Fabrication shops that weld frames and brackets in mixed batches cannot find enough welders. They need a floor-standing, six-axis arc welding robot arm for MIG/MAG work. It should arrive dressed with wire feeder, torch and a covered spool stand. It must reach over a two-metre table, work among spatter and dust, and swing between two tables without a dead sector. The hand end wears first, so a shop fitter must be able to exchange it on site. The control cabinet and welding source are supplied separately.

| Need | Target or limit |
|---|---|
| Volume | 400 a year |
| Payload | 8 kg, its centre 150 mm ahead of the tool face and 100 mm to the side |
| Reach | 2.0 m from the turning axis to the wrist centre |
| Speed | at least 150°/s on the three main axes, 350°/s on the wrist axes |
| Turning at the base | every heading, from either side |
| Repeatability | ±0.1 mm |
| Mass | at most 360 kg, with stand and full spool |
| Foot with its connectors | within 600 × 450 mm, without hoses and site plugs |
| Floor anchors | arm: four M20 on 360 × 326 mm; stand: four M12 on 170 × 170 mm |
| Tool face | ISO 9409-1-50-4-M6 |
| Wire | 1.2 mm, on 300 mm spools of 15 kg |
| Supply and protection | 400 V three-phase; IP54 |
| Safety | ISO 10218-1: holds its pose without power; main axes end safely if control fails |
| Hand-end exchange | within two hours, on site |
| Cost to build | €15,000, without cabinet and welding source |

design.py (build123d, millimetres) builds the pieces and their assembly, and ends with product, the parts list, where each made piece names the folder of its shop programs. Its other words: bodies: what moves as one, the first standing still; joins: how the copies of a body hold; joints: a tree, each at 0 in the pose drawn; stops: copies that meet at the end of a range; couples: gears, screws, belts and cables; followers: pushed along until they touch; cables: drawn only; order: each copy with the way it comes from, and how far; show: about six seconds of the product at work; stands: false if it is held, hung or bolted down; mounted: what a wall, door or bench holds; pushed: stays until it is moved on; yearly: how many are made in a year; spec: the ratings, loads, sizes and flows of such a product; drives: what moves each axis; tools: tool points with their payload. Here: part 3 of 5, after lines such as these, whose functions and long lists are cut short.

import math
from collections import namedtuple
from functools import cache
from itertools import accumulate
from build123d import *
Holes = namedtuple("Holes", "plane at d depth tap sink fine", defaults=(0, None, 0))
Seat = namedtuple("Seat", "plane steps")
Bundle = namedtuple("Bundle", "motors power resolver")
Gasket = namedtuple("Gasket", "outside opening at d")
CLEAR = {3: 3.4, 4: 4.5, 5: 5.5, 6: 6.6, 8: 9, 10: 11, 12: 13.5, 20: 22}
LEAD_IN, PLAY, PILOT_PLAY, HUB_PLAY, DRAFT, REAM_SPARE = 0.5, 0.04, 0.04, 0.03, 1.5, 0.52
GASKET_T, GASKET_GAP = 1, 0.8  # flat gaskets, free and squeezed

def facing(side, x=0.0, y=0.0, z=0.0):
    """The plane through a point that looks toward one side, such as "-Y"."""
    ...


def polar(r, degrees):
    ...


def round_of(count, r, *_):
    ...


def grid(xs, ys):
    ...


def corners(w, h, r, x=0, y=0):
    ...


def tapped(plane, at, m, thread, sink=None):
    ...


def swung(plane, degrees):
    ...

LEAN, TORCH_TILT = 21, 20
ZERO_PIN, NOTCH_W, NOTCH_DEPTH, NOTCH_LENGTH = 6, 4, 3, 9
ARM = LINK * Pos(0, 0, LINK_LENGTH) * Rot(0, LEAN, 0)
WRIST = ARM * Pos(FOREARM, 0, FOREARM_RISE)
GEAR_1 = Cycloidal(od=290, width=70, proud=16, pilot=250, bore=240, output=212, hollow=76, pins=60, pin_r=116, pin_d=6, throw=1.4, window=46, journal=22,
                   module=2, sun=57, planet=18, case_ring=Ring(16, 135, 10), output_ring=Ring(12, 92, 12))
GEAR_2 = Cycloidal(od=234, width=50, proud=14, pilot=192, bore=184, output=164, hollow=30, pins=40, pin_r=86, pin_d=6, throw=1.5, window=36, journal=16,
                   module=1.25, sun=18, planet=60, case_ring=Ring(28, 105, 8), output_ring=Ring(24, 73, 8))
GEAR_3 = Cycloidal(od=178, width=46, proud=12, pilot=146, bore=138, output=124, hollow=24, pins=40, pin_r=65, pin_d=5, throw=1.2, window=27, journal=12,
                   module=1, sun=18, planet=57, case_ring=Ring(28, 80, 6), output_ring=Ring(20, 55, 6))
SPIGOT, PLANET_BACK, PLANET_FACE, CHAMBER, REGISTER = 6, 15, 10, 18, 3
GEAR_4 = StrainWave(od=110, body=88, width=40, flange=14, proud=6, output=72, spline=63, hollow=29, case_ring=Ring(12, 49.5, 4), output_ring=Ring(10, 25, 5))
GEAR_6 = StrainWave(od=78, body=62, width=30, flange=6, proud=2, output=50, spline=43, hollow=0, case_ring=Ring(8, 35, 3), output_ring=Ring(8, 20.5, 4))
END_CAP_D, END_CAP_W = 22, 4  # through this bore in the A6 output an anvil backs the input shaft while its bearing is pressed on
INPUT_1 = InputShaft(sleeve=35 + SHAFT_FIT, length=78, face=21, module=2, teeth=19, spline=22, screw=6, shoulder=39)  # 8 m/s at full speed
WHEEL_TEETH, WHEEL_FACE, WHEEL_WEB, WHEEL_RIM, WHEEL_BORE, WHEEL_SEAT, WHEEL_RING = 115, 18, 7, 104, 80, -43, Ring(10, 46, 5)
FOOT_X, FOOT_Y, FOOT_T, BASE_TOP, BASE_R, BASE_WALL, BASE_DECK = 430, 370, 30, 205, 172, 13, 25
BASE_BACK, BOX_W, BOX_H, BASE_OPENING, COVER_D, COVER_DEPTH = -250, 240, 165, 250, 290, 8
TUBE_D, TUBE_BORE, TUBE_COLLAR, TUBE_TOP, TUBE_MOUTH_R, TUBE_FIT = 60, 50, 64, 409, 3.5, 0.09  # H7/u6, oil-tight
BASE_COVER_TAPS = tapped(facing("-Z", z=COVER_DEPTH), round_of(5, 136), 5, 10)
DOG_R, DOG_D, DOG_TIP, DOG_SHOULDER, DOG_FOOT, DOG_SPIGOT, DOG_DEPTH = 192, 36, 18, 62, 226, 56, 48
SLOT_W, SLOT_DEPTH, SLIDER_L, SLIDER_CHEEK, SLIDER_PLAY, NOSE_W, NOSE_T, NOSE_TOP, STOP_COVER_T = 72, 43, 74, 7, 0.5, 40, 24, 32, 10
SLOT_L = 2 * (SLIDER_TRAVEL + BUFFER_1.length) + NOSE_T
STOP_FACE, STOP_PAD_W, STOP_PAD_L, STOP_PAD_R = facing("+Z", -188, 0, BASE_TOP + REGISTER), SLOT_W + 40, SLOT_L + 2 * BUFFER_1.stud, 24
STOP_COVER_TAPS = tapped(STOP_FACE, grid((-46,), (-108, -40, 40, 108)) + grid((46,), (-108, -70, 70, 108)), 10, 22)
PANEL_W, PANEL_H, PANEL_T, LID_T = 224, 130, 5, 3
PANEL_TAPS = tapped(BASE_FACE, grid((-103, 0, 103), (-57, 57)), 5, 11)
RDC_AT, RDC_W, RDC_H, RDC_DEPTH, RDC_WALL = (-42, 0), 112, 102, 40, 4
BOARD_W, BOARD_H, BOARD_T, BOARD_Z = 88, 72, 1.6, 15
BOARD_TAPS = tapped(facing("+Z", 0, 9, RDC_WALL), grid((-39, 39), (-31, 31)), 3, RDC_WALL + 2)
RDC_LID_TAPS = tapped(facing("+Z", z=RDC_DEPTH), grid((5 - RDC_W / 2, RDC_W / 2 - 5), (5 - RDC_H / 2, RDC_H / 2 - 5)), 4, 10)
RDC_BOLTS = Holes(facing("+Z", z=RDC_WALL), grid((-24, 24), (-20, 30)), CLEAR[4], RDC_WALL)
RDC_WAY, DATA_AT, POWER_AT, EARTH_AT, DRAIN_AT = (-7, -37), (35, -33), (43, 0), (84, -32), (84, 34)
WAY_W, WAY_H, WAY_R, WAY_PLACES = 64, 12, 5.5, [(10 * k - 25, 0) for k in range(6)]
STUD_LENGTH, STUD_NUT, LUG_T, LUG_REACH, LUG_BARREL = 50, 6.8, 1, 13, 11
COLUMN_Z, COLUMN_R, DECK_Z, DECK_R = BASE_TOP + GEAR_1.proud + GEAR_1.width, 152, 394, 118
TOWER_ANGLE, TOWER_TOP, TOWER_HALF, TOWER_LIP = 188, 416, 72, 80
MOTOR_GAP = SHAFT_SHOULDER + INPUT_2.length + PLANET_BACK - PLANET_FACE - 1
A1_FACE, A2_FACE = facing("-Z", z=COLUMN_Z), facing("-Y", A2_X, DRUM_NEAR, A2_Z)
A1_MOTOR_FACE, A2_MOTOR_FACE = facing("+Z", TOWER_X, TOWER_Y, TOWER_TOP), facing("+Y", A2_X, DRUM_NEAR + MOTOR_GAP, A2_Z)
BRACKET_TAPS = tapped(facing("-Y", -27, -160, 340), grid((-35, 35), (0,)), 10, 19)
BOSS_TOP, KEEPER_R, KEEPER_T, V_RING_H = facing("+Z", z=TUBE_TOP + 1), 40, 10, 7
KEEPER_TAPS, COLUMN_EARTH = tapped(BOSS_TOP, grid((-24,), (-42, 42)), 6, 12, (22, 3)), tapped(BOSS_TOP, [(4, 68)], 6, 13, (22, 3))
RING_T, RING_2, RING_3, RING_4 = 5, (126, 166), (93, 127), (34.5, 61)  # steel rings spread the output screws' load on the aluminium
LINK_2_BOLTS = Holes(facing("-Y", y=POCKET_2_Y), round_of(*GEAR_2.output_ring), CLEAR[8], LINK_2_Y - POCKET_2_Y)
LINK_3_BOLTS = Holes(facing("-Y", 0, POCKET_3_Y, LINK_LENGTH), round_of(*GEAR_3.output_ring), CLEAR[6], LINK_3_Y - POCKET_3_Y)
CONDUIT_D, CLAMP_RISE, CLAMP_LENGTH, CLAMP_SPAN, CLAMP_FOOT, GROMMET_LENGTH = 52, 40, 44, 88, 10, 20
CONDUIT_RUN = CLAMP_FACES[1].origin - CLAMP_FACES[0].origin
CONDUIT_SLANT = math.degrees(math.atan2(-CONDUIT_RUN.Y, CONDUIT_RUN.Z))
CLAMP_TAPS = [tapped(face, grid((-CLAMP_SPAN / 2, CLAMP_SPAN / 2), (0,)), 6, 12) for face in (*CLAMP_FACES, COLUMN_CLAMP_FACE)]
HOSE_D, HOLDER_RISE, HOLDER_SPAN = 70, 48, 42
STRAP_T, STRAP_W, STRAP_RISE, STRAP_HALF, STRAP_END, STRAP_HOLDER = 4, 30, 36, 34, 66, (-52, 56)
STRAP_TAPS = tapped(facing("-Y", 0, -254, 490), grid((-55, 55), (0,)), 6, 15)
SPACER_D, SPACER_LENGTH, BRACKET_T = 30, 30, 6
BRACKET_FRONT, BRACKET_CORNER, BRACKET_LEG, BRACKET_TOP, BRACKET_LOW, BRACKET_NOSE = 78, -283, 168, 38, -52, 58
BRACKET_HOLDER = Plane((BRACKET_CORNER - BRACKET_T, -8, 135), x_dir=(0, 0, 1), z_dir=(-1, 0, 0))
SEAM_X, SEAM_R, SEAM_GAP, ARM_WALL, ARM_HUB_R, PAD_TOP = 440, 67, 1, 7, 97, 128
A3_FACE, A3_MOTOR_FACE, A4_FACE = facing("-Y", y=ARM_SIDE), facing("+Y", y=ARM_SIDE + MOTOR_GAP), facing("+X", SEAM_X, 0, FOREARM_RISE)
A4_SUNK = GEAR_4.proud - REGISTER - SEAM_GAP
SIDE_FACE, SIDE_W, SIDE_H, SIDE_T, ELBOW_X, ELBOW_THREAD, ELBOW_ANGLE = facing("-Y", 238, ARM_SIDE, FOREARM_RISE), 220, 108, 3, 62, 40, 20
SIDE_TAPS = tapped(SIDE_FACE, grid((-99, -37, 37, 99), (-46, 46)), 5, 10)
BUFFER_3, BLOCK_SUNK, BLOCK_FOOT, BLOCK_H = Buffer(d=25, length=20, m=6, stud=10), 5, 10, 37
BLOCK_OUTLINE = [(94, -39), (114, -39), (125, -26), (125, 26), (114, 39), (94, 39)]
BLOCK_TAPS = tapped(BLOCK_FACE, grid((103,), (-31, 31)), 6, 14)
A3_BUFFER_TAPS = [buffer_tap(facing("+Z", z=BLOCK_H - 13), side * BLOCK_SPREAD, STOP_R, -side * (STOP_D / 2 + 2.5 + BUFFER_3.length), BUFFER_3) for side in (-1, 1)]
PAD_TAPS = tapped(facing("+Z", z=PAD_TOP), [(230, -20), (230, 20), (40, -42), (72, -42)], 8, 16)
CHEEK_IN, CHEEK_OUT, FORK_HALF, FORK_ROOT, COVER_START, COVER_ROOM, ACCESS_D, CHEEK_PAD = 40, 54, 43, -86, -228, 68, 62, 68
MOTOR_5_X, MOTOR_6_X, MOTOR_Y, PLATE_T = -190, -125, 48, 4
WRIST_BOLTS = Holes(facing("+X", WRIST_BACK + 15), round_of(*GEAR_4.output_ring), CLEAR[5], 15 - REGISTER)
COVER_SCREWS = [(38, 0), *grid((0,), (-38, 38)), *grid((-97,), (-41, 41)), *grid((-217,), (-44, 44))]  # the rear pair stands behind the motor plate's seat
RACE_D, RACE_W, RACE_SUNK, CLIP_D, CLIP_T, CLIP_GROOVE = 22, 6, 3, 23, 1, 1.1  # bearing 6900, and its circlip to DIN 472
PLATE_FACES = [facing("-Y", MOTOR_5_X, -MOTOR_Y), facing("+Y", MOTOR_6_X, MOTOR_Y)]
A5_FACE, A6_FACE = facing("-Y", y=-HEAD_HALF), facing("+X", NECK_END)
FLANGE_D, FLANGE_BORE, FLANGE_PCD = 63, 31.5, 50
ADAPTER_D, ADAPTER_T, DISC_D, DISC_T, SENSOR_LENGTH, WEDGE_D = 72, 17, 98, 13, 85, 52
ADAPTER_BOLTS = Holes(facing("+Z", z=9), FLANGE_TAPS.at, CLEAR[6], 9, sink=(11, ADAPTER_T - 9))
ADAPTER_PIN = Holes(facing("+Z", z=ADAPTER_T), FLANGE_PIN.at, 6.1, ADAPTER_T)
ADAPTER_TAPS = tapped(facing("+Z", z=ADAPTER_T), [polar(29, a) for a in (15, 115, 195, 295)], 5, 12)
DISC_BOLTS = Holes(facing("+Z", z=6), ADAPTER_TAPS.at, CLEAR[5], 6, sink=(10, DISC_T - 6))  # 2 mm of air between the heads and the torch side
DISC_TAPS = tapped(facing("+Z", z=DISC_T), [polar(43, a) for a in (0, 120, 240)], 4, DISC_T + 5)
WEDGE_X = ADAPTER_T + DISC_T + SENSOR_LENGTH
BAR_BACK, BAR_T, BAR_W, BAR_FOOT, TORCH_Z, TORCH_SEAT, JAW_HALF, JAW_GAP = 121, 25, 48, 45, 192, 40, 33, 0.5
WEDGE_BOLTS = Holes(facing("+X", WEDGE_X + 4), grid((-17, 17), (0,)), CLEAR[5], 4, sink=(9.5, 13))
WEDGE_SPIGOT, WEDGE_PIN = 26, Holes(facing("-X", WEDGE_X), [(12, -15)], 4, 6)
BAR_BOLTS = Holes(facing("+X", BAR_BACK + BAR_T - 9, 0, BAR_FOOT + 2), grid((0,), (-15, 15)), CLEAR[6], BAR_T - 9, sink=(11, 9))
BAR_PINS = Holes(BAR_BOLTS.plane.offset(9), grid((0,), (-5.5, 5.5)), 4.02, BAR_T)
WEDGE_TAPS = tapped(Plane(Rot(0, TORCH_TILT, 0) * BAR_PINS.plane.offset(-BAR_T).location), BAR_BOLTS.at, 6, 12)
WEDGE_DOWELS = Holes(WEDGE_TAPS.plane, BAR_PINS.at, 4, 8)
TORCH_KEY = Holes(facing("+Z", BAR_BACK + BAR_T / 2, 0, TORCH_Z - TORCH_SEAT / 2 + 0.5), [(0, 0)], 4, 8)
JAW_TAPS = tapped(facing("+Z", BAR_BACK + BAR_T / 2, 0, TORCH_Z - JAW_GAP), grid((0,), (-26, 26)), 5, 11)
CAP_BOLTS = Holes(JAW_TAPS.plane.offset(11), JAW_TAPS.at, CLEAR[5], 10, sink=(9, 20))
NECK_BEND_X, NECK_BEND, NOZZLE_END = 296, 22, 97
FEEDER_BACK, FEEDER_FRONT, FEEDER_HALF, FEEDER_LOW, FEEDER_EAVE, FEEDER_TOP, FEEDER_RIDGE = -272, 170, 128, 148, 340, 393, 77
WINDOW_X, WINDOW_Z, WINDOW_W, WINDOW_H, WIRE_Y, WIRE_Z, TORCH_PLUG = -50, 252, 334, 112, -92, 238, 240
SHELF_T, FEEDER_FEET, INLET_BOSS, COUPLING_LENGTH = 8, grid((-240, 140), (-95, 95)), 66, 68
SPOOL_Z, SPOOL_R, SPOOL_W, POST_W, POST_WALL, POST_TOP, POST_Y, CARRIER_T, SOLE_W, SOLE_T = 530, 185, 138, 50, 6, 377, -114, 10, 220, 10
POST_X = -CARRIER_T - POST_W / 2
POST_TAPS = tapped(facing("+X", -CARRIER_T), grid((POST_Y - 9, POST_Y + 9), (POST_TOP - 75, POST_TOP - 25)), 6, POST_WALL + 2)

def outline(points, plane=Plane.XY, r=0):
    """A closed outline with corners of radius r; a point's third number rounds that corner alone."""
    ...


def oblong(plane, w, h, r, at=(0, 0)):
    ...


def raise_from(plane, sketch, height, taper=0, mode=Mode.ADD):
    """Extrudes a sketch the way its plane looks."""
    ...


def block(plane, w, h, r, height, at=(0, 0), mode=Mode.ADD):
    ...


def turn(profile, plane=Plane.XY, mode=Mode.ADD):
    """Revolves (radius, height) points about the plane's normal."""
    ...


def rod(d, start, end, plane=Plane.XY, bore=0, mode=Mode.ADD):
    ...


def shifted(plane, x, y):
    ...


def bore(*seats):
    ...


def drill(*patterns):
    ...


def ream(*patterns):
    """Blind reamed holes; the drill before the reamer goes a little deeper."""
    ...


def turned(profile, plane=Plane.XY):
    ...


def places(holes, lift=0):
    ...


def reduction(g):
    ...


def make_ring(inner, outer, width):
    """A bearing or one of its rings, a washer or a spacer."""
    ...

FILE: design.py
def make_circlip():
    with BuildPart() as clip:
        with BuildSketch():
            Circle(CLIP_D / 2)
            with Locations((0.4, 0)):
                Circle(CLIP_D / 2 - 2.1, mode=Mode.SUBTRACT)
            with Locations(*grid((8.6,), (-3.6, 3.6))):
                Circle(2)
                Circle(1, mode=Mode.SUBTRACT)
            Rectangle(CLIP_D, 3.4, align=(Align.MIN, Align.CENTER), mode=Mode.SUBTRACT)
        extrude(amount=CLIP_T)
    return clip.part


def hexagon(plane, flats, height, mode=Mode.ADD):
    raise_from(plane, outline(round_of(6, flats / math.sqrt(3)), plane), height, mode=mode)


def make_nut(m, flats, height):
    with BuildPart() as nut:
        hexagon(Plane.XY, flats, height)
        rod(m, 0, height, mode=Mode.SUBTRACT)
    return nut.part


def make_access_cap():
    """Its thick head is the buffer that the swivel head's neck meets at either end of A5."""
    r = ACCESS_D / 2 + 0.6
    return turned([(0, 6), (r + 1, 6), (r + 1, 1), (r, 1), (r, -7), (r - 2.5, -7), (r - 2.5, -2.5), (0, -2.5)])


def make_end_cap():
    """Drawn free; it keeps the grease in the A6 reducer."""
    r = END_CAP_D / 2 + 0.4
    return turned([(0, END_CAP_W), (r, END_CAP_W), (r, LEAD_IN), (r - LEAD_IN, 0), (r - 1.5, 0), (r - 1.5, END_CAP_W - 1.5), (0, END_CAP_W - 1.5)])


def make_zeroing_plug():
    """Shuts the A5 zeroing hole; the cover stands just over its grip and keeps it in."""
    r, top = ZERO_PIN / 2 + 0.6, COVER_ROOM - CHEEK_OUT - 1
    return turned([(0, -9), (r - 1, -9), (r, -7), (r, 0), (5, 0), (5, 2), (3, 3), (3, top - 3), (4, top - 2), (4, top), (0, top)])


def make_stop_buffer(b):
    """A round polyurethane buffer, cast onto a steel stud."""
    return turned([(0, -b.stud), (b.m / 2, -b.stud), (b.m / 2, 0), (b.d / 2, 0), (b.d / 2, b.length, 2), (0, b.length)])


def make_race(size, outer):
    """One ring of a ball bearing; the balls are drawn as a ridge on the inner one."""
    a, b, width = size[0] / 2, size[1] / 2, size[2]
    land, track = a + 0.32 * (b - a) + outer * 0.05, a + 0.7 * (b - a) + outer * 0.05
    back, side = b if outer else a, width / 4 - outer * 0.02
    return turned([(back, 0), (land, 0), (land, side), (track, side), (track, width - side), (land, width - side), (land, width), (back, width)])


def make_pin(d, length):
    """A dowel of tolerance m6, tight in a reamed hole."""
    return make_ring(0, d + 0.01, length)


def make_ear_clamp():
    """Closed on a 14 mm hose, behind the barb."""
    with BuildPart() as clamp:
        with BuildSketch():
            Circle(7.5)
            with Locations((8.2, 0)):
                RectangleRounded(3.6, 6, 1)
            Circle(6.8, mode=Mode.SUBTRACT)
        extrude(amount=7)
    return clamp.part


def make_earth_lug():
    """A ring lug with its barrel bent up, crimped to a 6 mm2 wire."""
    with BuildPart() as lug:
        with BuildSketch():
            Circle(7.5)
            SlotCenterPoint((LUG_REACH / 2, 0), (LUG_REACH, 0), 6)
            Circle(4.2, mode=Mode.SUBTRACT)
        extrude(amount=LUG_T)
        rod(5.6, LUG_T, LUG_BARREL, facing("+Z", LUG_REACH), bore=EARTH_D)
    return lug.part


def make_oil_plug(d):
    with BuildPart() as plug:
        turn([(0, -10), (d / 2, -10), (d / 2, 0), (d / 2 + 2.5, 0), (d / 2 + 2.5, 3), (0, 3)])
        hexagon(Plane.XY.offset(3), d / 2 - 1, -5, Mode.SUBTRACT)
    return plug.part


# ---- The base's fittings
# Screened torsion cables. Power and brake: 4 x 1.5 + 2 x 0.75 mm2 for A1 and A2, 4 x 1 + 2 x 0.5 for A3, 4 x 0.5 + 2 x 0.25 for the wrist; resolver: 4 x 2 x 0.14
CABLE_SIZES = {-1: (11, 11, 9.5, 8, 8, 8), 1: (6, 6, 6, 6, 6, 6)}
EARTH_D, ELBOW_BORE, BRAID_D = 4, 34, 20
MAIN_BUNDLE, LINK_BUNDLE, ARM_BUNDLE = Bundle((0, 1, 2, 3, 4, 5), 17, 8), Bundle((2, 3, 4, 5), 8, 14), Bundle((3, 4, 5), 9.5, 10)
WRIST_BUNDLE, BRAIDED_BUNDLE = Bundle((4, 5), 5, 7.5), Bundle((4, 5), 4.1, 5.9)
PAIR = {-1: -3.5, 1: 4.5}  # one motor's two cables side by side
TUBE_FOOT = BASE_TOP - BASE_DECK - 3
TUBE_OUTSIDE = [(TUBE_D / 2 - 1, TUBE_FOOT), ((TUBE_D + TUBE_FIT) / 2, TUBE_FOOT + 3), ((TUBE_D + TUBE_FIT) / 2, BASE_TOP), (TUBE_COLLAR / 2, BASE_TOP), (TUBE_COLLAR / 2, BASE_TOP + 5),
                (TUBE_D / 2, BASE_TOP + 5), (TUBE_D / 2, TUBE_TOP - 3), (TUBE_D / 2 - 1, TUBE_TOP)]
PANEL_BOLTS = Holes(facing("+Z", z=PANEL_T), PANEL_TAPS.at, CLEAR[5], PANEL_T)
POWER_BOLTS = Holes(facing("+Z", z=5), grid((-16, 16), (-51.5, 51.5)), CLEAR[4], 5)  # size 16 B: 103 x 32
PANEL_M4 = tapped(facing("+Z", z=PANEL_T), [(x + at[0], y + at[1]) for holes, at in ((RDC_BOLTS, RDC_AT), (POWER_BOLTS, POWER_AT)) for x, y in holes.at], 4, PANEL_T + 2)
KEEPER_BOLTS = Holes(facing("+Z", z=KEEPER_T), KEEPER_TAPS.at, CLEAR[6], KEEPER_T)
STOP_COVER_BOLTS = Holes(facing("+Z", z=STOP_COVER_T), STOP_COVER_TAPS.at, CLEAR[STOP_COVER_TAPS.d], STOP_COVER_T)
DOG_LENGTH = COLUMN_Z - DOG_FOOT
DOG_OUTSIDE = [(DOG_SPIGOT / 2 - 1, DOG_DEPTH), ((DOG_SPIGOT - PLAY) / 2, DOG_DEPTH - 1), ((DOG_SPIGOT - PLAY) / 2, 0), (DOG_SHOULDER / 2, 0), (DOG_SHOULDER / 2, -5),
               (DOG_D / 2, DOG_TIP - DOG_LENGTH), (DOG_D / 2, 1 - DOG_LENGTH), (DOG_D / 2 - 1, -DOG_LENGTH)]
DOG_BOLT = Holes(facing("-Z", z=-38), [(0, 0)], CLEAR[8], DOG_DEPTH + 38, sink=(15, DOG_LENGTH - 38))
BASE_CLAMP_FACE = swung(facing("+Z", -40, 56, COVER_DEPTH - GASKET_GAP), 125)
BASE_CLAMP_BOLTS = Holes(Plane(BASE_CLAMP_FACE.offset(-LID_T).location * Rot(180, 0, 0)), CLAMP_TAPS[0].at, CLEAR[6], LID_T)


def make_cable_tube():
    with BuildPart() as tube:
        turn([*TUBE_OUTSIDE, (TUBE_BORE / 2, TUBE_TOP, TUBE_MOUTH_R), (TUBE_BORE / 2, TUBE_FOOT, TUBE_MOUTH_R)])
    return tube.part


def cable_place(lane, k, bundle):
    """Where the power (-1) or resolver (1) cable of the k-th motor lies in a bundle."""
    return polar(bundle.power if lane < 0 else bundle.resolver, 360 * (bundle.motors.index(k) + (lane > 0) / 2) / len(bundle.motors))


def make_grommet(seat, bundle, earth=False):
    with BuildPart() as grommet:
        with BuildSketch():
            Circle(seat / 2 + 0.6)
            for lane, sizes in CABLE_SIZES.items():
                for k in bundle.motors:
                    with Locations(cable_place(lane, k, bundle)):
                        Circle(sizes[k] / 2, mode=Mode.SUBTRACT)
            if earth:
                Circle(EARTH_D / 2, mode=Mode.SUBTRACT)
        extrude(amount=GROMMET_LENGTH)
    return grommet.part


def make_cable_grommet():
    """One grips the harness on the base cover and one on the column; A1 twists the loop between them."""
    return make_grommet(CONDUIT_D, MAIN_BUNDLE, earth=True)


def make_harness_keeper():
    """Covers the tube's mouth and holds the upper grommet; the V-ring's lip runs on its underside."""
    with BuildPart() as keeper:
        with BuildSketch() as plate:
            Circle(KEEPER_R)
            for x, y in KEEPER_TAPS.at:
                SlotCenterPoint((x / 2, y / 2), (x, y), 26)
            fillet([v for v in plate.vertices() if v.X < 0 and math.hypot(v.X, v.Y) < KEEPER_R + 1], 10)
            Circle(CONDUIT_D / 2, mode=Mode.SUBTRACT)
        extrude(amount=KEEPER_T)
        drill(KEEPER_BOLTS)
    return keeper.part


def make_v_ring():
    """Stretched onto the cable tube, it shuts the gap under the turning keeper; the lip is drawn a little into the face that it presses on."""
    r, free = TUBE_D / 2, TUBE_D / 2 - 0.8
    return turned([(free, -V_RING_H), (r + 4, -V_RING_H), (r + 5, -2.6), (r + 1.8, -2.6), (r + 6, -0.4), (r + 5.6, 0.3), (free, -2.2)])


def make_a1_dog():
    with BuildPart() as dog:
        turn([(0, DOG_DEPTH), *DOG_OUTSIDE, (0, -DOG_LENGTH)])
        drill(DOG_BOLT)
    return dog.part


def slider_outlines(floor):
    """The foot, and the two bays that make it an H: the web meets the buffers, and the cheeks pass beside them and keep the slider from tipping."""
    bays = [oblong(floor, SLOT_W - 2 * SLIDER_CHEEK, SLIDER_L / 2, 10, (0, side * (NOSE_T / 2 + SLIDER_L / 4))) for side in (-1, 1)]
    return oblong(floor, SLOT_W - SLIDER_PLAY, SLIDER_L, 3), *bays


def slider_nose():
    return oblong(Plane.XY.offset(-SLIDER_PLAY), NOSE_W, NOSE_T, 2)


def make_a1_slider():
    foot, *bays = slider_outlines(Plane.XY.offset(-SLOT_DEPTH))
    with BuildPart() as slider:
        raise_from(Plane.XY, foot, SLOT_DEPTH - SLIDER_PLAY)
        for bay in bays:
            raise_from(Plane.XY, bay, SLOT_DEPTH, mode=Mode.SUBTRACT)
        raise_from(Plane.XY, slider_nose(), NOSE_TOP + SLIDER_PLAY)
    return slider.part

def make_stop_cover():
    with BuildPart() as cover:
        with BuildSketch() as frame:
            RectangleRounded(STOP_PAD_W + 10, STOP_PAD_L, STOP_PAD_R)
            RectangleRounded(SLOT_W - 2 * SLIDER_CHEEK - 8, SLOT_L, 6, mode=Mode.SUBTRACT)
            with Locations((-STOP_FACE.origin.X, 0)):  # clears the A1 case screws
                Circle(GEAR_1.od / 2 + 1, mode=Mode.SUBTRACT)
        extrude(frame.sketch, STOP_COVER_T)
        drill(STOP_COVER_BOLTS)
    return cover.part


def make_base_cover():
    with BuildPart() as cover:
        with BuildSketch():
            Circle(COVER_D / 2)
            with Locations(*BASE_COVER_TAPS.at):
                Circle(CLEAR[5] / 2, mode=Mode.SUBTRACT)
            with Locations(*((place.position.X, -place.position.Y) for place in places(BASE_CLAMP_BOLTS))):
                Circle(BASE_CLAMP_BOLTS.d / 2, mode=Mode.SUBTRACT)
        extrude(amount=LID_T)
    return cover.part


def make_connector_plate():
    with BuildPart() as plate:
        with BuildSketch():
            RectangleRounded(PANEL_W, PANEL_H, 10)
            with Locations(POWER_AT):
                RectangleRounded(35, 86, 3, mode=Mode.SUBTRACT)
            with Locations(Vector(RDC_AT) + Vector(RDC_WAY)):
                RectangleRounded(WAY_W + 2, WAY_H + 2, WAY_R, mode=Mode.SUBTRACT)
            with Locations(DRAIN_AT):
                Circle(8.25, mode=Mode.SUBTRACT)
            with Locations(EARTH_AT):
                Circle(CLEAR[8] / 2, mode=Mode.SUBTRACT)
        extrude(amount=PANEL_T)
        drill(PANEL_BOLTS, PANEL_M4)
    return plate.part


def make_motor_connector():
    """Bulkhead housing of size 16 B with its locking studs and four contact modules."""
    with BuildPart() as socket:
        block(Plane.XY, 43, 113, 4, 5)
        block(Plane.XY, 43, 93, 5, 29)
        block(Plane.XY, 33, 84, 3, -14)
        block(Plane.XY.offset(29), 35, 84, 3, -12, mode=Mode.SUBTRACT)
        with BuildSketch(Plane.XY.offset(17)):
            with Locations(*grid((-10, 0, 10), (-25, -10))):
                Circle(2)
            with Locations(*grid((-10, 0, 10), (4, 11))):
                Circle(1.25)
            with Locations(*grid((-12, -4, 4, 12), (-19, -4, 18, 22, 26))):
                Circle(0.8)
        extrude(amount=9)
        for y in (-28, 28):
            for side in ("+X", "-X"):
                rod(6, 20, 27, facing(side, 0, y, 14))
        drill(POWER_BOLTS)
    return socket.part


def make_data_connector():
    return turned([(0, -12), (8, -12), (8, 0), (11, 0), (11, 4), (9, 4), (9, 20), (7, 20), (7, 10), (0, 10)])


def make_drain_nipple():
    with BuildPart() as nipple:
        turn([(2.5, -10), (5, -10), (5, 0), (4, 0), (4, 17), (4.6, 17), (3.8, 22), (2.5, 22)])
        hexagon(Plane.XY, 13, 6)
        rod(5, 0, 6, mode=Mode.SUBTRACT)
    return nipple.part


def make_drain_union():
    """Closed by its cap nut."""
    with BuildPart() as union:
        turn([(0, -28), (3.8, -28), (4.6, -23), (4, -23), (4, -12), (8, -12), (8, 0), (7, 0), (7, 22), (0, 22)])
        hexagon(Plane.XY, 19, 5)
        hexagon(Plane.XY.offset(9), 17, 11)
        rod(5, -28, 18, mode=Mode.SUBTRACT)
    return union.part


def rdc_room():
    with BuildSketch(Plane.XY.offset(RDC_WALL)) as room:
        Rectangle(RDC_W - 2 * RDC_WALL, RDC_H - 20)
        Rectangle(RDC_W - 20, RDC_H - 2 * RDC_WALL)
        fillet([v for v in room.vertices() if abs(v.X) > RDC_W / 2 - 9 or abs(v.Y) > RDC_H / 2 - 9], 5.5)
    return room.sketch


def make_resolver_box():
    with BuildPart() as box:
        block(Plane.XY, RDC_W, RDC_H, 5, RDC_DEPTH)
        raise_from(Plane.XY, rdc_room(), RDC_DEPTH, mode=Mode.SUBTRACT)
        block(Plane.XY, WAY_W, WAY_H, WAY_R, RDC_WALL, at=RDC_WAY, mode=Mode.SUBTRACT)
        drill(BOARD_TAPS, RDC_LID_TAPS, RDC_BOLTS)
    return box.part


def make_box_grommet():
    """Grips the six resolver cables where their jackets end."""
    with BuildPart() as grommet:
        block(Plane.XY, WAY_W + 0.6, WAY_H + 0.6, WAY_R + 0.3, RDC_WALL)
        block(Plane.XY.offset(RDC_WALL), WAY_W + 4, WAY_H + 4, WAY_R + 2, RDC_WALL)
        drill(Holes(facing("+Z", z=2 * RDC_WALL), WAY_PLACES, CABLE_SIZES[1][0], 2 * RDC_WALL))
    return grommet.part


def make_resolver_lid():
    with BuildPart() as lid:
        with BuildSketch():
            RectangleRounded(RDC_W, RDC_H, 5)
            with Locations(*RDC_LID_TAPS.at):
                Circle(CLEAR[4] / 2, mode=Mode.SUBTRACT)
            with Locations(DATA_AT):
                Circle(8.25, mode=Mode.SUBTRACT)
        extrude(amount=LID_T)
    return lid.part


def make_resolver_board():
    with BuildPart() as board:
        with BuildSketch():
            Rectangle(BOARD_W, BOARD_H)
            with Locations(*BOARD_TAPS.at):
                Circle(1.6, mode=Mode.SUBTRACT)
        extrude(amount=BOARD_T)
    return board.part


# ---- Flat gaskets under the covers
EAR_RELIEF = [(x + dx, z, 2) for x in (MOTOR_6_X, MOTOR_5_X) for dx, z in ((18.5, 32), (18.5, 42), (-18.5, 42), (-18.5, 32))]
COVER_OPENING = [(32, 32, 31), *EAR_RELIEF, (MOTOR_5_X - 31, 32, 6)]
GASKETS = {
    "Base cover gasket": Gasket(COVER_D, BASE_OPENING, BASE_COVER_TAPS.at, CLEAR[5]),
    "Connector plate gasket": Gasket(corners(PANEL_W, PANEL_H, 10), corners(PANEL_W - 36, PANEL_H - 32, 10), PANEL_TAPS.at, CLEAR[5]),
    "Resolver box gasket": Gasket(corners(RDC_W, RDC_H, 5), corners(WAY_W + 2, WAY_H + 2, WAY_R, *RDC_WAY), RDC_BOLTS.at, CLEAR[4]),
    "Resolver lid gasket": Gasket(corners(RDC_W + 1, RDC_H + 1, 5),
                                  [(a * x, b * y, 2) for a, b in ((1, 1), (-1, 1), (-1, -1), (1, -1)) for x, y in ((RDC_W / 2 - RDC_WALL, RDC_H / 2 - 14), (RDC_W / 2 - 14, RDC_H / 2 - RDC_WALL))[::a * b]], RDC_LID_TAPS.at, CLEAR[4]),
    "Side plate gasket": Gasket(corners(SIDE_W, SIDE_H, 12), corners(SIDE_W - 42, SIDE_H - 32, 10), SIDE_TAPS.at, CLEAR[5]),
    "Wrist cover gasket": Gasket([(COVER_START + 1.5, -54, 2), (46, -44.4, 44), (46, 44.4, 44), (COVER_START + 1.5, 54, 2)],
                                 COVER_OPENING + [(x, -z, r) for x, z, r in COVER_OPENING[::-1]], COVER_SCREWS, CLEAR[3]),
}


def make_gasket(name):
    g = GASKETS[name]
    with BuildPart() as gasket:
        for edge, mode in ((g.outside, Mode.ADD), (g.opening, Mode.SUBTRACT)):
            if isinstance(edge, list):
                raise_from(Plane.XY, outline(edge), GASKET_T, mode=mode)
            else:
                rod(edge, 0, GASKET_T, mode=mode)
        drill(Holes(facing("+Z", z=GASKET_T), g.at, g.d, GASKET_T))
    return gasket.part


# ---- Conduit, hose holders and their brackets
CLAMP_AXIS = Plane(Pos(0, 0, CLAMP_RISE) * Rot(CONDUIT_SLANT - 90, 0, 0))
CLAMP_BOLTS = Holes(facing("+Z", z=CLAMP_FOOT), CLAMP_TAPS[0].at, CLEAR[6], CLAMP_FOOT)
HOLDER_AXIS = facing("+Y", z=HOLDER_RISE)
HOLDER_TAPS = Holes(facing("-Z"), grid((-HOLDER_SPAN / 2, HOLDER_SPAN / 2), (0,)), 6, 15, 14.5)


def collar(axis, d, wall):
    """A hinged ring with a rim at each end and a latch."""
    r, end = d / 2 + wall, CLAMP_LENGTH / 2 - 2
    turn([(0, -end), (r + 2, -end), (r + 2, 4 - end), (r, 4 - end), (r, end - 4), (r + 2, end - 4), (r + 2, end), (0, end)], axis)
    block(axis.offset(-13), 22, 12, 3, 26, at=(14, 4 - r))
    rod(12, -end, end, shifted(axis, *polar(r, 215)))
    rod(d, -CLAMP_LENGTH, CLAMP_LENGTH, axis, mode=Mode.SUBTRACT)


def make_conduit_clamp():
    with BuildPart() as clamp:
        block(Plane.XY, CLAMP_SPAN + 16, CLAMP_LENGTH - 6, 6, CLAMP_FOOT)
        block(Plane.XY, 62, 30, 3, CLAMP_RISE - 8)
        collar(CLAMP_AXIS, CONDUIT_D, 8)
        drill(CLAMP_BOLTS)
    return clamp.part


def make_hose_holder():
    with BuildPart() as holder:
        block(Plane.XY, 64, 30, 3, HOLDER_RISE - 12)
        collar(HOLDER_AXIS, HOSE_D + 1, 8)
        drill(HOLDER_TAPS)
    return holder.part


def make_hose_guide():
    """The hose slides through its two flared mouths."""
    r, end = HOSE_D / 2 + 2, CLAMP_LENGTH / 2 - 4
    with BuildPart() as guide:
        block(Plane.XY, 64, 30, 3, HOLDER_RISE - 12)
        turn([(0, -end), (r + 16, -end), (r + 16, 4 - end), (r + 8, 5 - end), (r + 8, end - 5), (r + 16, end - 4), (r + 16, end), (0, end)], HOLDER_AXIS)
        block(HOLDER_AXIS.offset(5 - end), 14, 26, 3, 2 * end - 10, at=(r + 12, 0))  # latch
        turn([(0, -end), (r + 9, -end), (r, 9 - end, 12), (r, end - 9, 12), (r + 9, end), (0, end)], HOLDER_AXIS, Mode.SUBTRACT)
        split(bisect_by=Plane.XY)
        drill(HOLDER_TAPS)
    return guide.part


def make_conduit():
    """The length of corrugated conduit that lies fast in the link arm's channel."""
    r, pitch, start = CONDUIT_D / 2, 6, -CLAMP_LENGTH / 2
    count = round((CONDUIT_RUN.length + CLAMP_LENGTH) / pitch)
    ribs = [(r - drop, start + k * pitch + along) for k in range(count) for along, drop in ((0, 0), (3, 0), (4.5, 2.5))]
    return turned([*ribs, (r - 4, ribs[-1][1]), (r - 4, start)])


def bent_strip(path, t, plane):
    """The edge of a sheet of thickness t whose middle follows the path, bent with an inside radius of t."""
    with BuildSketch(plane) as strip:
        with BuildLine():
            FilletPolyline(*path, radius=1.5 * t)
        trace(line_width=t)
    return strip.sketch


STRAP_BOLTS = Holes(facing("+Z", z=STRAP_T), STRAP_TAPS.at, CLEAR[6], STRAP_T)
STRAP_FACE = facing("+Z", *STRAP_HOLDER, STRAP_RISE + STRAP_T)
STRAP_FLAG = [(-24, 10), (24, 10), (24, 74), (-88, 74), (-88, 36), (-24, 30)]


def make_hose_strap():
    low, high = STRAP_T / 2, STRAP_RISE + STRAP_T / 2
    with BuildPart() as strap:
        hat = [(-STRAP_END, low), (-STRAP_HALF, low), (-STRAP_HALF, high), (STRAP_HALF, high), (STRAP_HALF, low), (STRAP_END, low)]
        extrude(bent_strip(hat, STRAP_T, Plane.XZ), STRAP_W / 2, both=True)
        raise_from(Plane.XY, outline(STRAP_FLAG, Plane.XY.offset(STRAP_RISE), 3), STRAP_T)
        drill(STRAP_BOLTS, Holes(STRAP_FACE, HOLDER_TAPS.at, CLEAR[6], STRAP_T))
    return strap.part


BRACKET_BEND = BRACKET_CORNER + BRACKET_T
BRACKET_WEB = [(BRACKET_BEND, BRACKET_LOW), (BRACKET_FRONT, BRACKET_LOW), (BRACKET_FRONT, BRACKET_NOSE), (BRACKET_BEND + 20, BRACKET_TOP), (BRACKET_BEND, BRACKET_TOP)]
BRACKET_BOLTS = Holes(facing("+Z", z=BRACKET_T), BRACKET_TAPS.at, CLEAR[10], BRACKET_T)
BRACKET_WINDOW = corners(15, 15, 2, -102)
BRACKET_LEG_HOLES = [Holes(BRACKET_HOLDER, HOLDER_TAPS.at, CLEAR[6], BRACKET_T), Holes(BRACKET_HOLDER, grid((-66,), (-32, 34)), 11, BRACKET_T),
                     Holes(BRACKET_HOLDER, grid((21,), (-32, 34)), CLEAR[6], BRACKET_T)]
BRACKET_END_R = 10


def make_hose_bracket():
    middle = BRACKET_CORNER - BRACKET_T / 2
    with BuildPart() as bracket:
        raise_from(Plane.XY, outline(BRACKET_WEB), BRACKET_T)
        leg = bent_strip([(BRACKET_BEND + 10, BRACKET_T / 2), (middle, BRACKET_T / 2), (middle, BRACKET_LEG)], BRACKET_T, Plane.XZ.offset(-BRACKET_TOP))
        raise_from(Plane.XZ, leg, BRACKET_TOP - BRACKET_LOW)
        fillet(bracket.edges().filter_by(Axis.X).group_by(Axis.Z)[-1], BRACKET_END_R)
        raise_from(Plane.XY, outline(BRACKET_WINDOW), BRACKET_T, mode=Mode.SUBTRACT)
        drill(BRACKET_BOLTS, *BRACKET_LEG_HOLES)
    return bracket.part


def make_bracket_spacer():
    with BuildPart() as spacer:
        rod(SPACER_D, 0, SPACER_LENGTH, bore=CLEAR[10])
    return spacer.part


def make_side_plate():
    with BuildPart() as plate:
        with BuildSketch():
            RectangleRounded(SIDE_W, SIDE_H, 12)
            with Locations(*SIDE_TAPS.at):
                Circle(CLEAR[5] / 2, mode=Mode.SUBTRACT)
            with Locations(*grid((SIDE_W / 2 - 8,), (-14, 14))):  # spare holes, shut by the gasket
                Circle(2, mode=Mode.SUBTRACT)
            with Locations((ELBOW_X, 0)):
                Circle(ELBOW_THREAD / 2 + 0.25, mode=Mode.SUBTRACT)
        extrude(amount=SIDE_T)
    return plate.part


ELBOW = SIDE_FACE.location * Pos(ELBOW_X, 0, SIDE_T + GASKET_GAP)
ELBOW_BEND = 34
ELBOW_MOUTH = Plane(Pos(-ELBOW_BEND, 0, 4) * Rot(0, ELBOW_ANGLE - 90, 0) * Pos(ELBOW_BEND, 0, 24))
ELBOW_GLAND, GLAND_PAIR = Plane(ELBOW_MOUTH.location * Rot(125, 0, 0)), {-1: -4, 1: 5.5}


def make_conduit_elbow():
    with BuildPart() as elbow:
        turn([(17, -12), (ELBOW_THREAD / 2, -12), (ELBOW_THREAD / 2, 0), (27, 0), (27, 4), (17, 4)])
        with BuildSketch(Plane.XY.offset(4)):
            Circle(23)
            Circle(17, mode=Mode.SUBTRACT)
        revolve(axis=Axis((-ELBOW_BEND, 0, 4), (0, -1, 0)), revolution_arc=90 - ELBOW_ANGLE)
        turn([(17, -24), (24.5, -24), (24.5, -16), (23, -16), (23, -10), (24.5, -10), (24.5, 0), (20, 0), (20, 10), (17, 10)], ELBOW_MOUTH)
        turn([(0, 20), (11.5, 20), (11.5, 30), (0, 30)], ELBOW_GLAND)  # the side gland of the A3 motor's two cables
        hexagon(ELBOW_GLAND.offset(30), 25, 10)
        rod(ELBOW_BORE, -24, 0, ELBOW_MOUTH, mode=Mode.SUBTRACT)
        for lane, sizes in CABLE_SIZES.items():
            rod(sizes[2], 14, 40, shifted(ELBOW_GLAND, GLAND_PAIR[lane], 0), mode=Mode.SUBTRACT)
    return elbow.part


def make_conduit_socket():
    with BuildPart() as socket:
        raise_from(Plane.XY, outline(round_of(8, 38), r=8), 40)
        block(Plane.XY.offset(6), 26, 92, 5, 28)
        turn([(0, 0), (20, 0), (20, 10), (CONDUIT_D / 2 + 0.5, 14), (CONDUIT_D / 2 + 0.5, 40), (0, 40)], mode=Mode.SUBTRACT)
    return socket.part


BLOCK_BOLTS = Holes(facing("+Z", z=BLOCK_FOOT - 6), BLOCK_TAPS.at, CLEAR[6], BLOCK_FOOT - 6, sink=(11, 6))


def anvil_outline():
    """The upright of the stop block, between the seats of its two buffers."""
    ends = [[tuple(tap.plane.from_local_coords((side * BUFFER_3.d / 2, 0, 0)))[:2] for side in (-1, 1)] for tap in A3_BUFFER_TAPS]
    return outline(ends[0] + ends[1][::-1], Plane.XY.offset(BLOCK_FOOT), 0.5)


def make_a3_stop_block():
    with BuildPart() as stop:
        raise_from(Plane.XY, outline(BLOCK_OUTLINE, r=6), BLOCK_FOOT)
        raise_from(Plane.XY, anvil_outline(), BLOCK_H - BLOCK_FOOT)
        drill(BLOCK_BOLTS, *A3_BUFFER_TAPS)
    return stop.part


def ring_holes(bolts):
    return Holes(facing("+Z", z=RING_T), bolts.at, bolts.d, RING_T)


def make_pressure_ring(size, bolts):
    with BuildPart() as ring:
        rod(size[1], 0, RING_T, bore=size[0])
        drill(ring_holes(bolts))
    return ring.part


def make_a2_pressure_ring():
    return make_pressure_ring(RING_2, LINK_2_BOLTS)


def make_a3_pressure_ring():
    return make_pressure_ring(RING_3, LINK_3_BOLTS)


def make_a4_pressure_ring():
    """The head of the guard tube centres it."""
    return make_pressure_ring(RING_4, WRIST_BOLTS)


def make_type_plate():
    with BuildPart() as plate:
        block(Plane.XY, 18, 64, 2, 0.8)
        for y in (-28, 28):
            turn([(0, 0), (2.2, 0), (2.2, 1.8, 1), (0, 1.8)], facing("+Z", y=y))
    return plate.part


# ---- Wire feeder, in the arm's coordinates
SHELF_OUTLINE = [(-258, -112), (158, -112), (200, -38), (246, -38), (246, 38), (200, 38), (158, 112), (-258, 112)]
FEEDER_TAPS = Holes(facing("-Z", z=PAD_TOP + SHELF_T), FEEDER_FEET, 6, 11, 10.5)
WINDOW = facing("-Y", WINDOW_X, -FEEDER_HALF, WINDOW_Z)
FEEDER_FACE, FEEDER_REAR = facing("+X", FEEDER_FRONT), facing("-X", FEEDER_BACK)
TORCH_SOCKET, WIRE_INLET, HOSE_INLET = shifted(FEEDER_FACE, WIRE_Y, WIRE_Z), shifted(FEEDER_REAR, WIRE_Y, -WIRE_Z).offset(INLET_BOSS), shifted(FEEDER_REAR, 20, -196)
WATER_PORTS, GAS_PORT = [shifted(FEEDER_FACE, y, WIRE_Z) for y in (2, 28)], shifted(FEEDER_REAR, -42, -196)
FEED_BOLTS = Holes(facing("-Y", -35, WIRE_Y + 8, WIRE_Z), grid((0,), (-32, 32)), CLEAR[6], 27)
FEED_TAPS = tapped(FEED_BOLTS.plane.offset(-27), FEED_BOLTS.at, 6, 16)
FEED_ROLLS = [facing("-Y", x, WIRE_Y + 8, WIRE_Z + z) for x, z in grid((-70, 0), (-20.5, 20.5))]


def make_feeder_shelf():
    with BuildPart() as shelf:
        with BuildSketch():
            add(outline(SHELF_OUTLINE, r=10))
            with Locations((-110, 0)):
                RectangleRounded(200, 130, 20, mode=Mode.SUBTRACT)
            for holes in (PAD_TAPS, FEEDER_TAPS):
                with Locations(*holes.at):
                    Circle(CLEAR[holes.d] / 2, mode=Mode.SUBTRACT)
        extrude(amount=SHELF_T, dir=(0, 0, 1))
    return shelf.part


def make_feeder_case():
    def gable(x, wall):
        half = [(FEEDER_HALF - wall, FEEDER_LOW + wall), (FEEDER_HALF - wall, FEEDER_EAVE - wall / 2), (FEEDER_RIDGE - wall / 2, FEEDER_TOP - wall)]
        return outline(half + [(-y, z) for y, z in half[::-1]], facing("+X", x), 4)

    length = FEEDER_FRONT - FEEDER_BACK
    with BuildPart() as case:
        raise_from(Plane.YZ, gable(FEEDER_BACK, 0), length + 4)
        raise_from(Plane.YZ, gable(FEEDER_FRONT, 3), 4, mode=Mode.SUBTRACT)
        raise_from(Plane.YZ, gable(FEEDER_BACK + 2, 2), length - 4, mode=Mode.SUBTRACT)
        block(facing("+Y", WINDOW_X - 1, WIRE_Y + 32, 255), length - 2, 212, 1, 3)  # bulkhead
        for y in (-95, 95):  # insulating rails
            block(facing("-Z", WINDOW_X, y, FEEDER_LOW), length - 20, 30, 4, FEEDER_LOW - PAD_TOP - SHELF_T)
        block(WINDOW, length - 16, 164, 3, 1.5, at=(0, 2))  # door, with its hinge below
        rod(9, FEEDER_BACK + 4, FEEDER_FRONT - 30, facing("+X", 0, -FEEDER_HALF - 1, FEEDER_LOW + 12))
        block(WINDOW.offset(2), WINDOW_W, WINDOW_H, 10, -5, mode=Mode.SUBTRACT)
        with Locations(*(WINDOW.location * Pos(x, z) for x, z in grid((-181, 0, 181), (-64, 66)))):
            add(turned([(0, 0), (7, 0), (7, 2.5), (4, 5), (0, 5.5)]))
        for face, spots in ((FEEDER_FACE, [*grid((WIRE_Y - 19,), (WIRE_Z - 34, WIRE_Z + 34)), *grid((-116, 116), (FEEDER_LOW + 12, FEEDER_EAVE - 8)), *grid((-50, 50), (FEEDER_TOP - 11,))]),
                            (WINDOW.offset(1.5), grid((-12, 18), (-73,)))):  # screw and rivet heads
            for x, y in spots:
                turn([(0, 0), (4, 0), (4, 2.5, 2), (0, 2.5)], shifted(face, x, y))
        for y, z in grid((-50, 40), (322, 340, 358)):  # louvres
            block(FEEDER_FACE, 58, 6, 2, -3, at=(y, z - 9), mode=Mode.SUBTRACT)
            extrude(outline([(FEEDER_FRONT, z + 5), (FEEDER_FRONT + 7, z - 5), (FEEDER_FRONT, z - 5)], Plane.XZ.offset(-y)), 32, both=True)
        for z in (218, 248):  # inching and gas test switches
            block(FEEDER_FACE, 30, 20, 2, 6, at=(84, z))
        for y, z, d, height in ((-14, 176, 26, 40), (16, 168, 22, 12), (76, 176, 30, 14)):  # control sockets
            turn([(0, 0), (d / 2 + 3, 0), (d / 2 + 3, 3), (d / 2, 3), (d / 2, height), (0, height)], shifted(FEEDER_FACE, y, z))
        turn([(0, 14), (12, 14), (12, 70), (7, 100), (0, 100)], shifted(FEEDER_FACE, 76, 176))
        turn([(0, 0), (32, 0), (32, 4), (16, 4), (16, 18), (0, 18)], TORCH_SOCKET)
        rod(34, -INLET_BOSS, 0, WIRE_INLET)
        turn([(0, -2), (2, -2), (2, 88), (15, 88), (20, 94, 5), (20, 116, 12), (0, 116)], Plane((FEEDER_FRONT, 110, 170), z_dir=(1, 0, -0.36)))  # a socket's dust cap on its strap
        rod(HOSE_D + 12, 0, 40, HOSE_INLET, bore=HOSE_D + 1)
        for port in (*WATER_PORTS, GAS_PORT, WIRE_INLET):
            rod(20, 0, -8, port)
            rod(12, 0, -8, port, mode=Mode.SUBTRACT)
        rod(2, -length - INLET_BOSS, 18, TORCH_SOCKET, mode=Mode.SUBTRACT)
        drill(FEEDER_TAPS, FEED_BOLTS)
    return case.part


def make_feeder_window():
    with BuildPart() as pane:
        block(WINDOW.offset(-2), WINDOW_W + 44, WINDOW_H + 36, 6, -3)
    return pane.part


def make_feed_block():
    """The plate of the four-roll drive, with its wire guides and two pressure screws."""
    with BuildPart() as feed:
        block(facing("-Y", -35, WIRE_Y + 32, WIRE_Z), 210, 116, 10, 24)
        for x in (-125, -35, 55):
            block(facing("-Y", x, WIRE_Y + 8, WIRE_Z), 22, 30, 3, 18)
        for start, end in ((FEEDER_BACK + 2, -130), (60, FEEDER_FRONT - 2)):
            rod(12, start, end, facing("+X", 0, WIRE_Y, WIRE_Z))
        for x in (-125, 55):
            turn([(0, 10), (4, 10), (4, 30), (7, 30), (7, 66), (0, 66)], facing("+Z", x, WIRE_Y - 1, WIRE_Z))
        for axle in FEED_ROLLS:
            rod(10, 0, 20, axle)
        rod(2, FEEDER_BACK, FEEDER_FRONT, facing("+X", 0, WIRE_Y, WIRE_Z), mode=Mode.SUBTRACT)
        drill(FEED_BOLTS)
    return feed.part


def make_feed_roll():
    return turned([(5, 0), (20, 0), (20, 7), (19, 8), (20, 9), (20, 16), (11, 16), (11, 19), (5, 19)])


def make_feed_motor():
    with BuildPart() as motor:
        block(facing("+Y", -35, WIRE_Y + 35, WIRE_Z), 90, 90, 14, 80)
        rod(72, -220, -70, facing("+X", 0, WIRE_Y + 77, WIRE_Z))
        drill(FEED_TAPS)
    return motor.part


def make_gas_valve():
    with BuildPart() as valve:
        block(GAS_PORT.offset(-8), 24, 24, 3, -44)
        turn([(0, -8), (6, -8), (6, 4), (4.5, 5), (4.5, 20), (0, 20)], GAS_PORT)
        rod(26, 10, 48, facing("+Z", *GAS_PORT.offset(-32).origin))
    return valve.part


def make_water_coupling():
    return turned([(0, -8), (6, -8), (6, 0), (10, 0), (10, 5), (7, 5), (7, 12), (8.5, 12), (8.5, 24), (4, 24), (4, 10), (0, 10)])


def make_torch_plug():
    with BuildPart() as plug:
        turn([(16, 4), (28, 4), (28, 32), (24, 34), (24, 40), (27, 42), (27, 150), (24, 200), (24, TORCH_PLUG - 2), (20, TORCH_PLUG), (1, TORCH_PLUG), (1, 18), (16, 18)])
        extrude(outline([(10, 110), (42, 128), (42, 160), (10, 185)], Plane.YZ, 4), 15, both=True)
        with BuildSketch(Plane.XY.offset(8)):  # the nut's ribs
            with PolarLocations(28, 8, 22.5):
                RectangleRounded(7, 6, 2)
        extrude(amount=22)
    return plug.part


# ---- Torch mount and torch
ADAPTER_OUTSIDE = [(FLANGE_BORE / 2 - 0.5, -5), (FLANGE_BORE / 2 - PLAY / 2, -4.5), (FLANGE_BORE / 2 - PLAY / 2, 0), (ADAPTER_D / 2 - 1, 0), (ADAPTER_D / 2, 1), (ADAPTER_D / 2, ADAPTER_T)]
DISC_OUTSIDE = [(DISC_D / 2 - 1.5, -3), (DISC_D / 2, -1.5), (DISC_D / 2, DISC_T)]
DISC_INSIDE = [(10, DISC_T), (10, 0), (ADAPTER_D / 2 + 0.1, 0), (ADAPTER_D / 2 + 0.1, -2.5), (ADAPTER_D / 2 + 0.6, -3)]
WEDGE_OUTSIDE = [(WEDGE_SPIGOT / 2 - LEAD_IN, WEDGE_X - REGISTER), ((WEDGE_SPIGOT - HUB_PLAY) / 2, WEDGE_X - REGISTER + LEAD_IN), ((WEDGE_SPIGOT - HUB_PLAY) / 2, WEDGE_X),
                 (WEDGE_D / 2, WEDGE_X), (WEDGE_D / 2, WEDGE_X + 24)]
SENSOR_BOLTS = Holes(facing("+Z", z=5), DISC_TAPS.at, CLEAR[4], 5)
SENSOR_TAPS = tapped(facing("+Z", z=SENSOR_LENGTH), WEDGE_BOLTS.at, 5, 10)


def make_flange_adapter():
    with BuildPart() as adapter:
        turn([(0, -5), *ADAPTER_OUTSIDE, (0, ADAPTER_T)])
        drill(ADAPTER_BOLTS, ADAPTER_PIN, ADAPTER_TAPS)
    return adapter.part


def make_insulating_disc():
    with BuildPart() as disc:
        turn(DISC_OUTSIDE + DISC_INSIDE)
        drill(DISC_BOLTS, DISC_TAPS)
    return disc.part


def make_shock_sensor():
    with BuildPart() as sensor:
        turn([(0, -4), (9.95, -4), (9.95, 0), (47, 0), (47, 5), (36, 5), (36, 58), (26, 58), (26, SENSOR_LENGTH), (0, SENSOR_LENGTH)])
        block(facing("-X", -20, -13, 29), 36, 42, 4, 24)  # switch housing, and the lead's socket on it
        rod(15, 4, 26, facing("+Y", -35, 0, 30))
        for y in (-24, -4):
            rod(7, -3, 0, facing("-X", -44, y, 14), mode=Mode.SUBTRACT)
        bore(Seat(SENSOR_TAPS.plane, [(WEDGE_SPIGOT, REGISTER + 0.5)]))
        drill(SENSOR_BOLTS, SENSOR_TAPS, Holes(SENSOR_TAPS.plane, [(x, -y) for x, y in WEDGE_PIN.at], WEDGE_PIN.d + 0.1, 7))
    return sensor.part


def make_sensor_boot():
    return turned([(26, 58), (39, 58), (39, 73), (37, 77), (33, 78), (31, 83), (26, 84.5)])


def make_sensor_lamp():
    return turned([(0, 0), (9, 0), (9, 2), (6, 4), (0, 4.5)])


def make_sensor_plug():
    """The angled plug of the sensor's lead."""
    with BuildPart() as plug:
        turn([(0, 26), (7, 26), (7, 43, 3), (0, 43)], facing("+Y", -35, 0, 30))
        turn([(0, 30), (6, 30), (6, 54), (4, 66), (0, 66)], facing("+Z", -35, 35))
    return plug.part


def make_torch_wedge():
    with BuildPart() as wedge:
        turn([(0, WEDGE_X - REGISTER), *WEDGE_OUTSIDE, (0, WEDGE_OUTSIDE[-1][1])], facing("+X"))
        split(bisect_by=WEDGE_TAPS.plane, keep=Keep.BOTTOM)
        drill(WEDGE_BOLTS, WEDGE_TAPS)
        ream(WEDGE_PIN, WEDGE_DOWELS)
    return wedge.part


def bar_outline():
    top = TORCH_Z - JAW_GAP
    half = [(BAR_W / 2, BAR_FOOT), (BAR_W / 2, top - 36), (JAW_HALF, top - 20), (JAW_HALF, top)]
    with BuildSketch(facing("+X", BAR_BACK)) as bar:
        Polygon(*half, *((-y, z) for y, z in half[::-1]), align=None)
        fillet([v for v in bar.vertices() if BAR_FOOT < v.Y < top], 8)
        with Locations((0, BAR_FOOT)):
            Circle(BAR_W / 2)
        with Locations((0, TORCH_Z)):
            Circle(TORCH_SEAT / 2, mode=Mode.SUBTRACT)
    return bar.sketch


def make_torch_bracket():
    with BuildPart() as bracket:
        raise_from(Plane.YZ, bar_outline(), BAR_T)
        drill(BAR_BOLTS, BAR_PINS, JAW_TAPS)
        ream(TORCH_KEY)
    return bracket.part


def cap_outline():
    half = [(JAW_HALF, TORCH_Z + JAW_GAP), (JAW_HALF, TORCH_Z + 14), (15, TORCH_Z + 31)]
    with BuildSketch(facing("+X", BAR_BACK)) as cap:
        Polygon(*half, *((-y, z) for y, z in half[::-1]), align=None)
        with Locations((0, TORCH_Z)):
            Circle(TORCH_SEAT / 2, mode=Mode.SUBTRACT)
    return cap.sketch


def make_torch_cap():
    with BuildPart() as cap:
        raise_from(Plane.YZ, cap_outline(), BAR_T)
        drill(CAP_BOLTS)
    return cap.part


# The torch's parts are solid round the wire, without their gas passage
TORCH_AXIS = facing("+X", z=TORCH_Z)


def make_torch_body():
    with BuildPart() as body:
        turn([(1, 16), (22, 16), (23.5, 30), (23.5, BAR_BACK - 0.1), (TORCH_SEAT / 2, BAR_BACK - 0.1), (TORCH_SEAT / 2, 182), (24, 182), (24, 188), (21, 191), (1, 191)], TORCH_AXIS)
        rod(BAR_PINS.d, -1, 5, TORCH_KEY.plane, mode=Mode.SUBTRACT)
        for x in (40, 90):  # the sunk screws of the handle's shells
            rod(6, 20, 25, facing("-Y", x, 0, TORCH_Z - 5), mode=Mode.SUBTRACT)
    return body.part


def make_torch_ferrule():
    with BuildPart() as ferrule:
        turn([(1, 0), (21.5, 0), (22.5, 1), (22.5, 16), (1, 16)], TORCH_AXIS)
        block(TORCH_AXIS, 6, 1.5, 0.3, 16, at=(-22.5, 4), mode=Mode.SUBTRACT)  # its slit
    return ferrule.part


def make_torch_nut():
    return turned([(TORCH_SEAT / 2, BAR_BACK + BAR_T + 0.1), (25, BAR_BACK + BAR_T + 0.1), (25, 180), (24, 182), (TORCH_SEAT / 2, 182)], TORCH_AXIS)


def make_torch_neck():
    run, drop = polar(26, NECK_BEND)
    with BuildPart() as neck:
        with BuildLine(Plane.XZ):
            FilletPolyline((191, TORCH_Z), (NECK_BEND_X, TORCH_Z), (NECK_BEND_X + run, TORCH_Z - drop), radius=60)
        with BuildSketch(TORCH_AXIS.offset(191)):
            Circle(10.5)
            Circle(1, mode=Mode.SUBTRACT)
        sweep()
        turn([(10, 191), (16, 191), (15, 199), (12, 203), (12, 214), (10, 214)], TORCH_AXIS)
        for side in ("-Y", "+Y"):  # spanner flats
            block(facing(side, 209, 0, TORCH_Z).offset(10.8), 7, 20, 0.5, 3, mode=Mode.SUBTRACT)
    return neck.part


def make_gas_nozzle():
    return turned([(10.5, 16), (13, 18), (13, 27), (12.3, 28), (13, 29), (13, 52), (12.3, 53), (13, 54), (13, 76), (10.5, NOZZLE_END), (8.5, NOZZLE_END), (10.5, 74)])


def make_contact_tip():
    """With its gas diffuser, for 1.2 mm wire."""
    return turned([(0.7, 26), (8, 26), (8, 58), (4, 64), (4, NOZZLE_END - 6), (2, NOZZLE_END - 1), (0.7, NOZZLE_END - 1)])


# ---- Spool stand
CARRIER_OUTLINE = [(POST_Y - POST_W / 2, POST_TOP - 95), (POST_Y + POST_W / 2, POST_TOP - 95), (POST_Y + POST_W / 2, POST_TOP + 5), (65, SPOOL_Z - 60), (65, SPOOL_Z + 55), (-65, SPOOL_Z + 55),
                   (-180, SPOOL_Z + 28), (-275, SPOOL_Z + 18), (-305, SPOOL_Z - 21), (-160, SPOOL_Z - 76), (POST_Y - 15, POST_TOP + 28), (POST_Y - POST_W / 2, POST_TOP)]
CARRIER_BOLTS = Holes(facing("+Z", z=CARRIER_T), POST_TAPS.at, CLEAR[6], CARRIER_T)
SPOOL = facing("+X", z=SPOOL_Z)
SPOOL_TAPS = tapped(facing("-X", z=SPOOL_Z), round_of(4, 42), 8, 18)
SPOOL_OUTLET = Plane((SPOOL_W / 2 + 22, -10 - SPOOL_R, SPOOL_Z - 24), x_dir=(1, 0, 0), z_dir=(0, -1, 0.7))
SOLE_HOLES = Holes(facing("+Z", z=SOLE_T), grid((-85, 85), (-85, 85)), CLEAR[12], SOLE_T)


def make_stand_sole():
    with BuildPart() as sole:
        block(Plane.XY, SOLE_W, SOLE_W, 15, SOLE_T)
        rod(30, 0, SOLE_T, mode=Mode.SUBTRACT)
        drill(SOLE_HOLES)
    return sole.part


def make_stand_post():
    foot = facing("+Z", POST_X, POST_Y, SOLE_T)
    with BuildPart() as post:
        block(foot, POST_W, POST_W, 2 * POST_WALL, POST_TOP - SOLE_T)
        block(foot, POST_W - 2 * POST_WALL, POST_W - 2 * POST_WALL, POST_WALL, POST_TOP, mode=Mode.SUBTRACT)
        drill(POST_TAPS)
    return post.part


def make_spool_carrier():
    with BuildPart() as carrier:
        with BuildSketch():
            add(outline(CARRIER_OUTLINE, r=6))
            with Locations(*((y, SPOOL_Z + z) for y, z in SPOOL_TAPS.at)):
                Circle(CLEAR[8] / 2, mode=Mode.SUBTRACT)
        extrude(amount=CARRIER_T, dir=(0, 0, 1))
        drill(CARRIER_BOLTS)
    return carrier.part

def make_spool_cover():
    """Shell, lid and braked hub with its nut, for a 300 mm spool."""
    r, w = SPOOL_R, SPOOL_W
    with BuildPart() as cover:
        turn([(0, 0), (r - 8, 0), (r - 3, 5), (r - 2, 40), (r + 1, 40), (r + 1, 52), (r, 52), (r - 1, w - 32), (r - 2.5, w - 31), (r - 3, w - 6), (r - 9, w), (0, w)], SPOOL)
        block(SPOOL_OUTLET, 42, 42, 5, -7)  # the outlet's flange, with its screw heads
        rod(32, 0, -40, SPOOL_OUTLET)
        for x, y in grid((-16, 16), (-16, 16)):
            turn([(0, 0), (3.5, 0), (3.5, 2.5, 1.5), (0, 2.5)], shifted(SPOOL_OUTLET, x, y))
        turn([(25.5, 18), (55, 18), (55, 3), (r - 7, 4), (r - 7, w - 4), (40, w - 3), (40, 121.5), (25.5, 121.5)], SPOOL, Mode.SUBTRACT)
        rod(3, -45, 0, SPOOL_OUTLET, mode=Mode.SUBTRACT)
        rod(12, -8, 0, SPOOL_OUTLET, mode=Mode.SUBTRACT)
        rod(11, r - 5.5, r + 1, Plane((w - 18, 0, SPOOL_Z), z_dir=(0, *polar(1, 128))), mode=Mode.SUBTRACT)  # the lid's sunk catch
        drill(SPOOL_TAPS)
    return cover.part


def make_wire_coupling():
    """The quick coupling at each end of the wire conduit."""
    return turned([(1.5, -8), (6, -8), (6, 0), (17, 0), (17, 8), (13, 9), (13, 12), (15, 13), (15, 38), (11, 40), (11, 46), (13, 47), (13, 60), (9, COUPLING_LENGTH), (1.5, COUPLING_LENGTH)])


def make_wire_spool():
    return turned([(25.75, 18), (150, 18), (150, 23), (140, 23), (140, 116), (150, 116), (150, 121), (25.75, 121)], SPOOL)


# ---- Where the drives and fittings stand
A1_DRIVE, A2_DRIVE, A3_DRIVE = A1_FACE.location, A2_FACE.location, ARM * A3_FACE.location
A4_DRIVE, A5_DRIVE, A6_DRIVE = ARM * A4_FACE.offset(-A4_SUNK).location, WRIST * A5_FACE.location, WRIST * A6_FACE.offset(GEAR_6.flange).location
LEANING, OVER, SQUEEZED = Rot(0, 0, LEAN), Rot(180, 0, 0), Pos(0, 0, (GASKET_GAP - GASKET_T) / 2)
LARGE_MOTORS = [A1_MOTOR_FACE.location * Rot(0, 180, 0), A2_DRIVE * Pos(0, 0, -MOTOR_GAP) * Rot(0, 0, 90)]
A3_MOTOR = A3_DRIVE * Pos(0, 0, -MOTOR_GAP) * Rot(0, 0, 180)
A4_MOTOR, WRIST_MOTORS = A4_DRIVE * Pos(0, 0, -GEAR_4.width), [WRIST * PLATE_FACES[0].location, WRIST * PLATE_FACES[1].location * Rot(0, 0, 180)]
PINION_PHASE = -TOWER_ANGLE - (TOWER_ANGLE * WHEEL_TEETH + 180) / INPUT_1.teeth
ROTORS = [LARGE_MOTORS[0] * Rot(0, 0, PINION_PHASE), *(drive * Pos(0, 0, -MOTOR_GAP) * Rot(0, 0, LEAN * reduction(g)) for drive, g in ((A2_DRIVE, GEAR_2), (A3_DRIVE, GEAR_3))), A4_MOTOR, *WRIST_MOTORS]
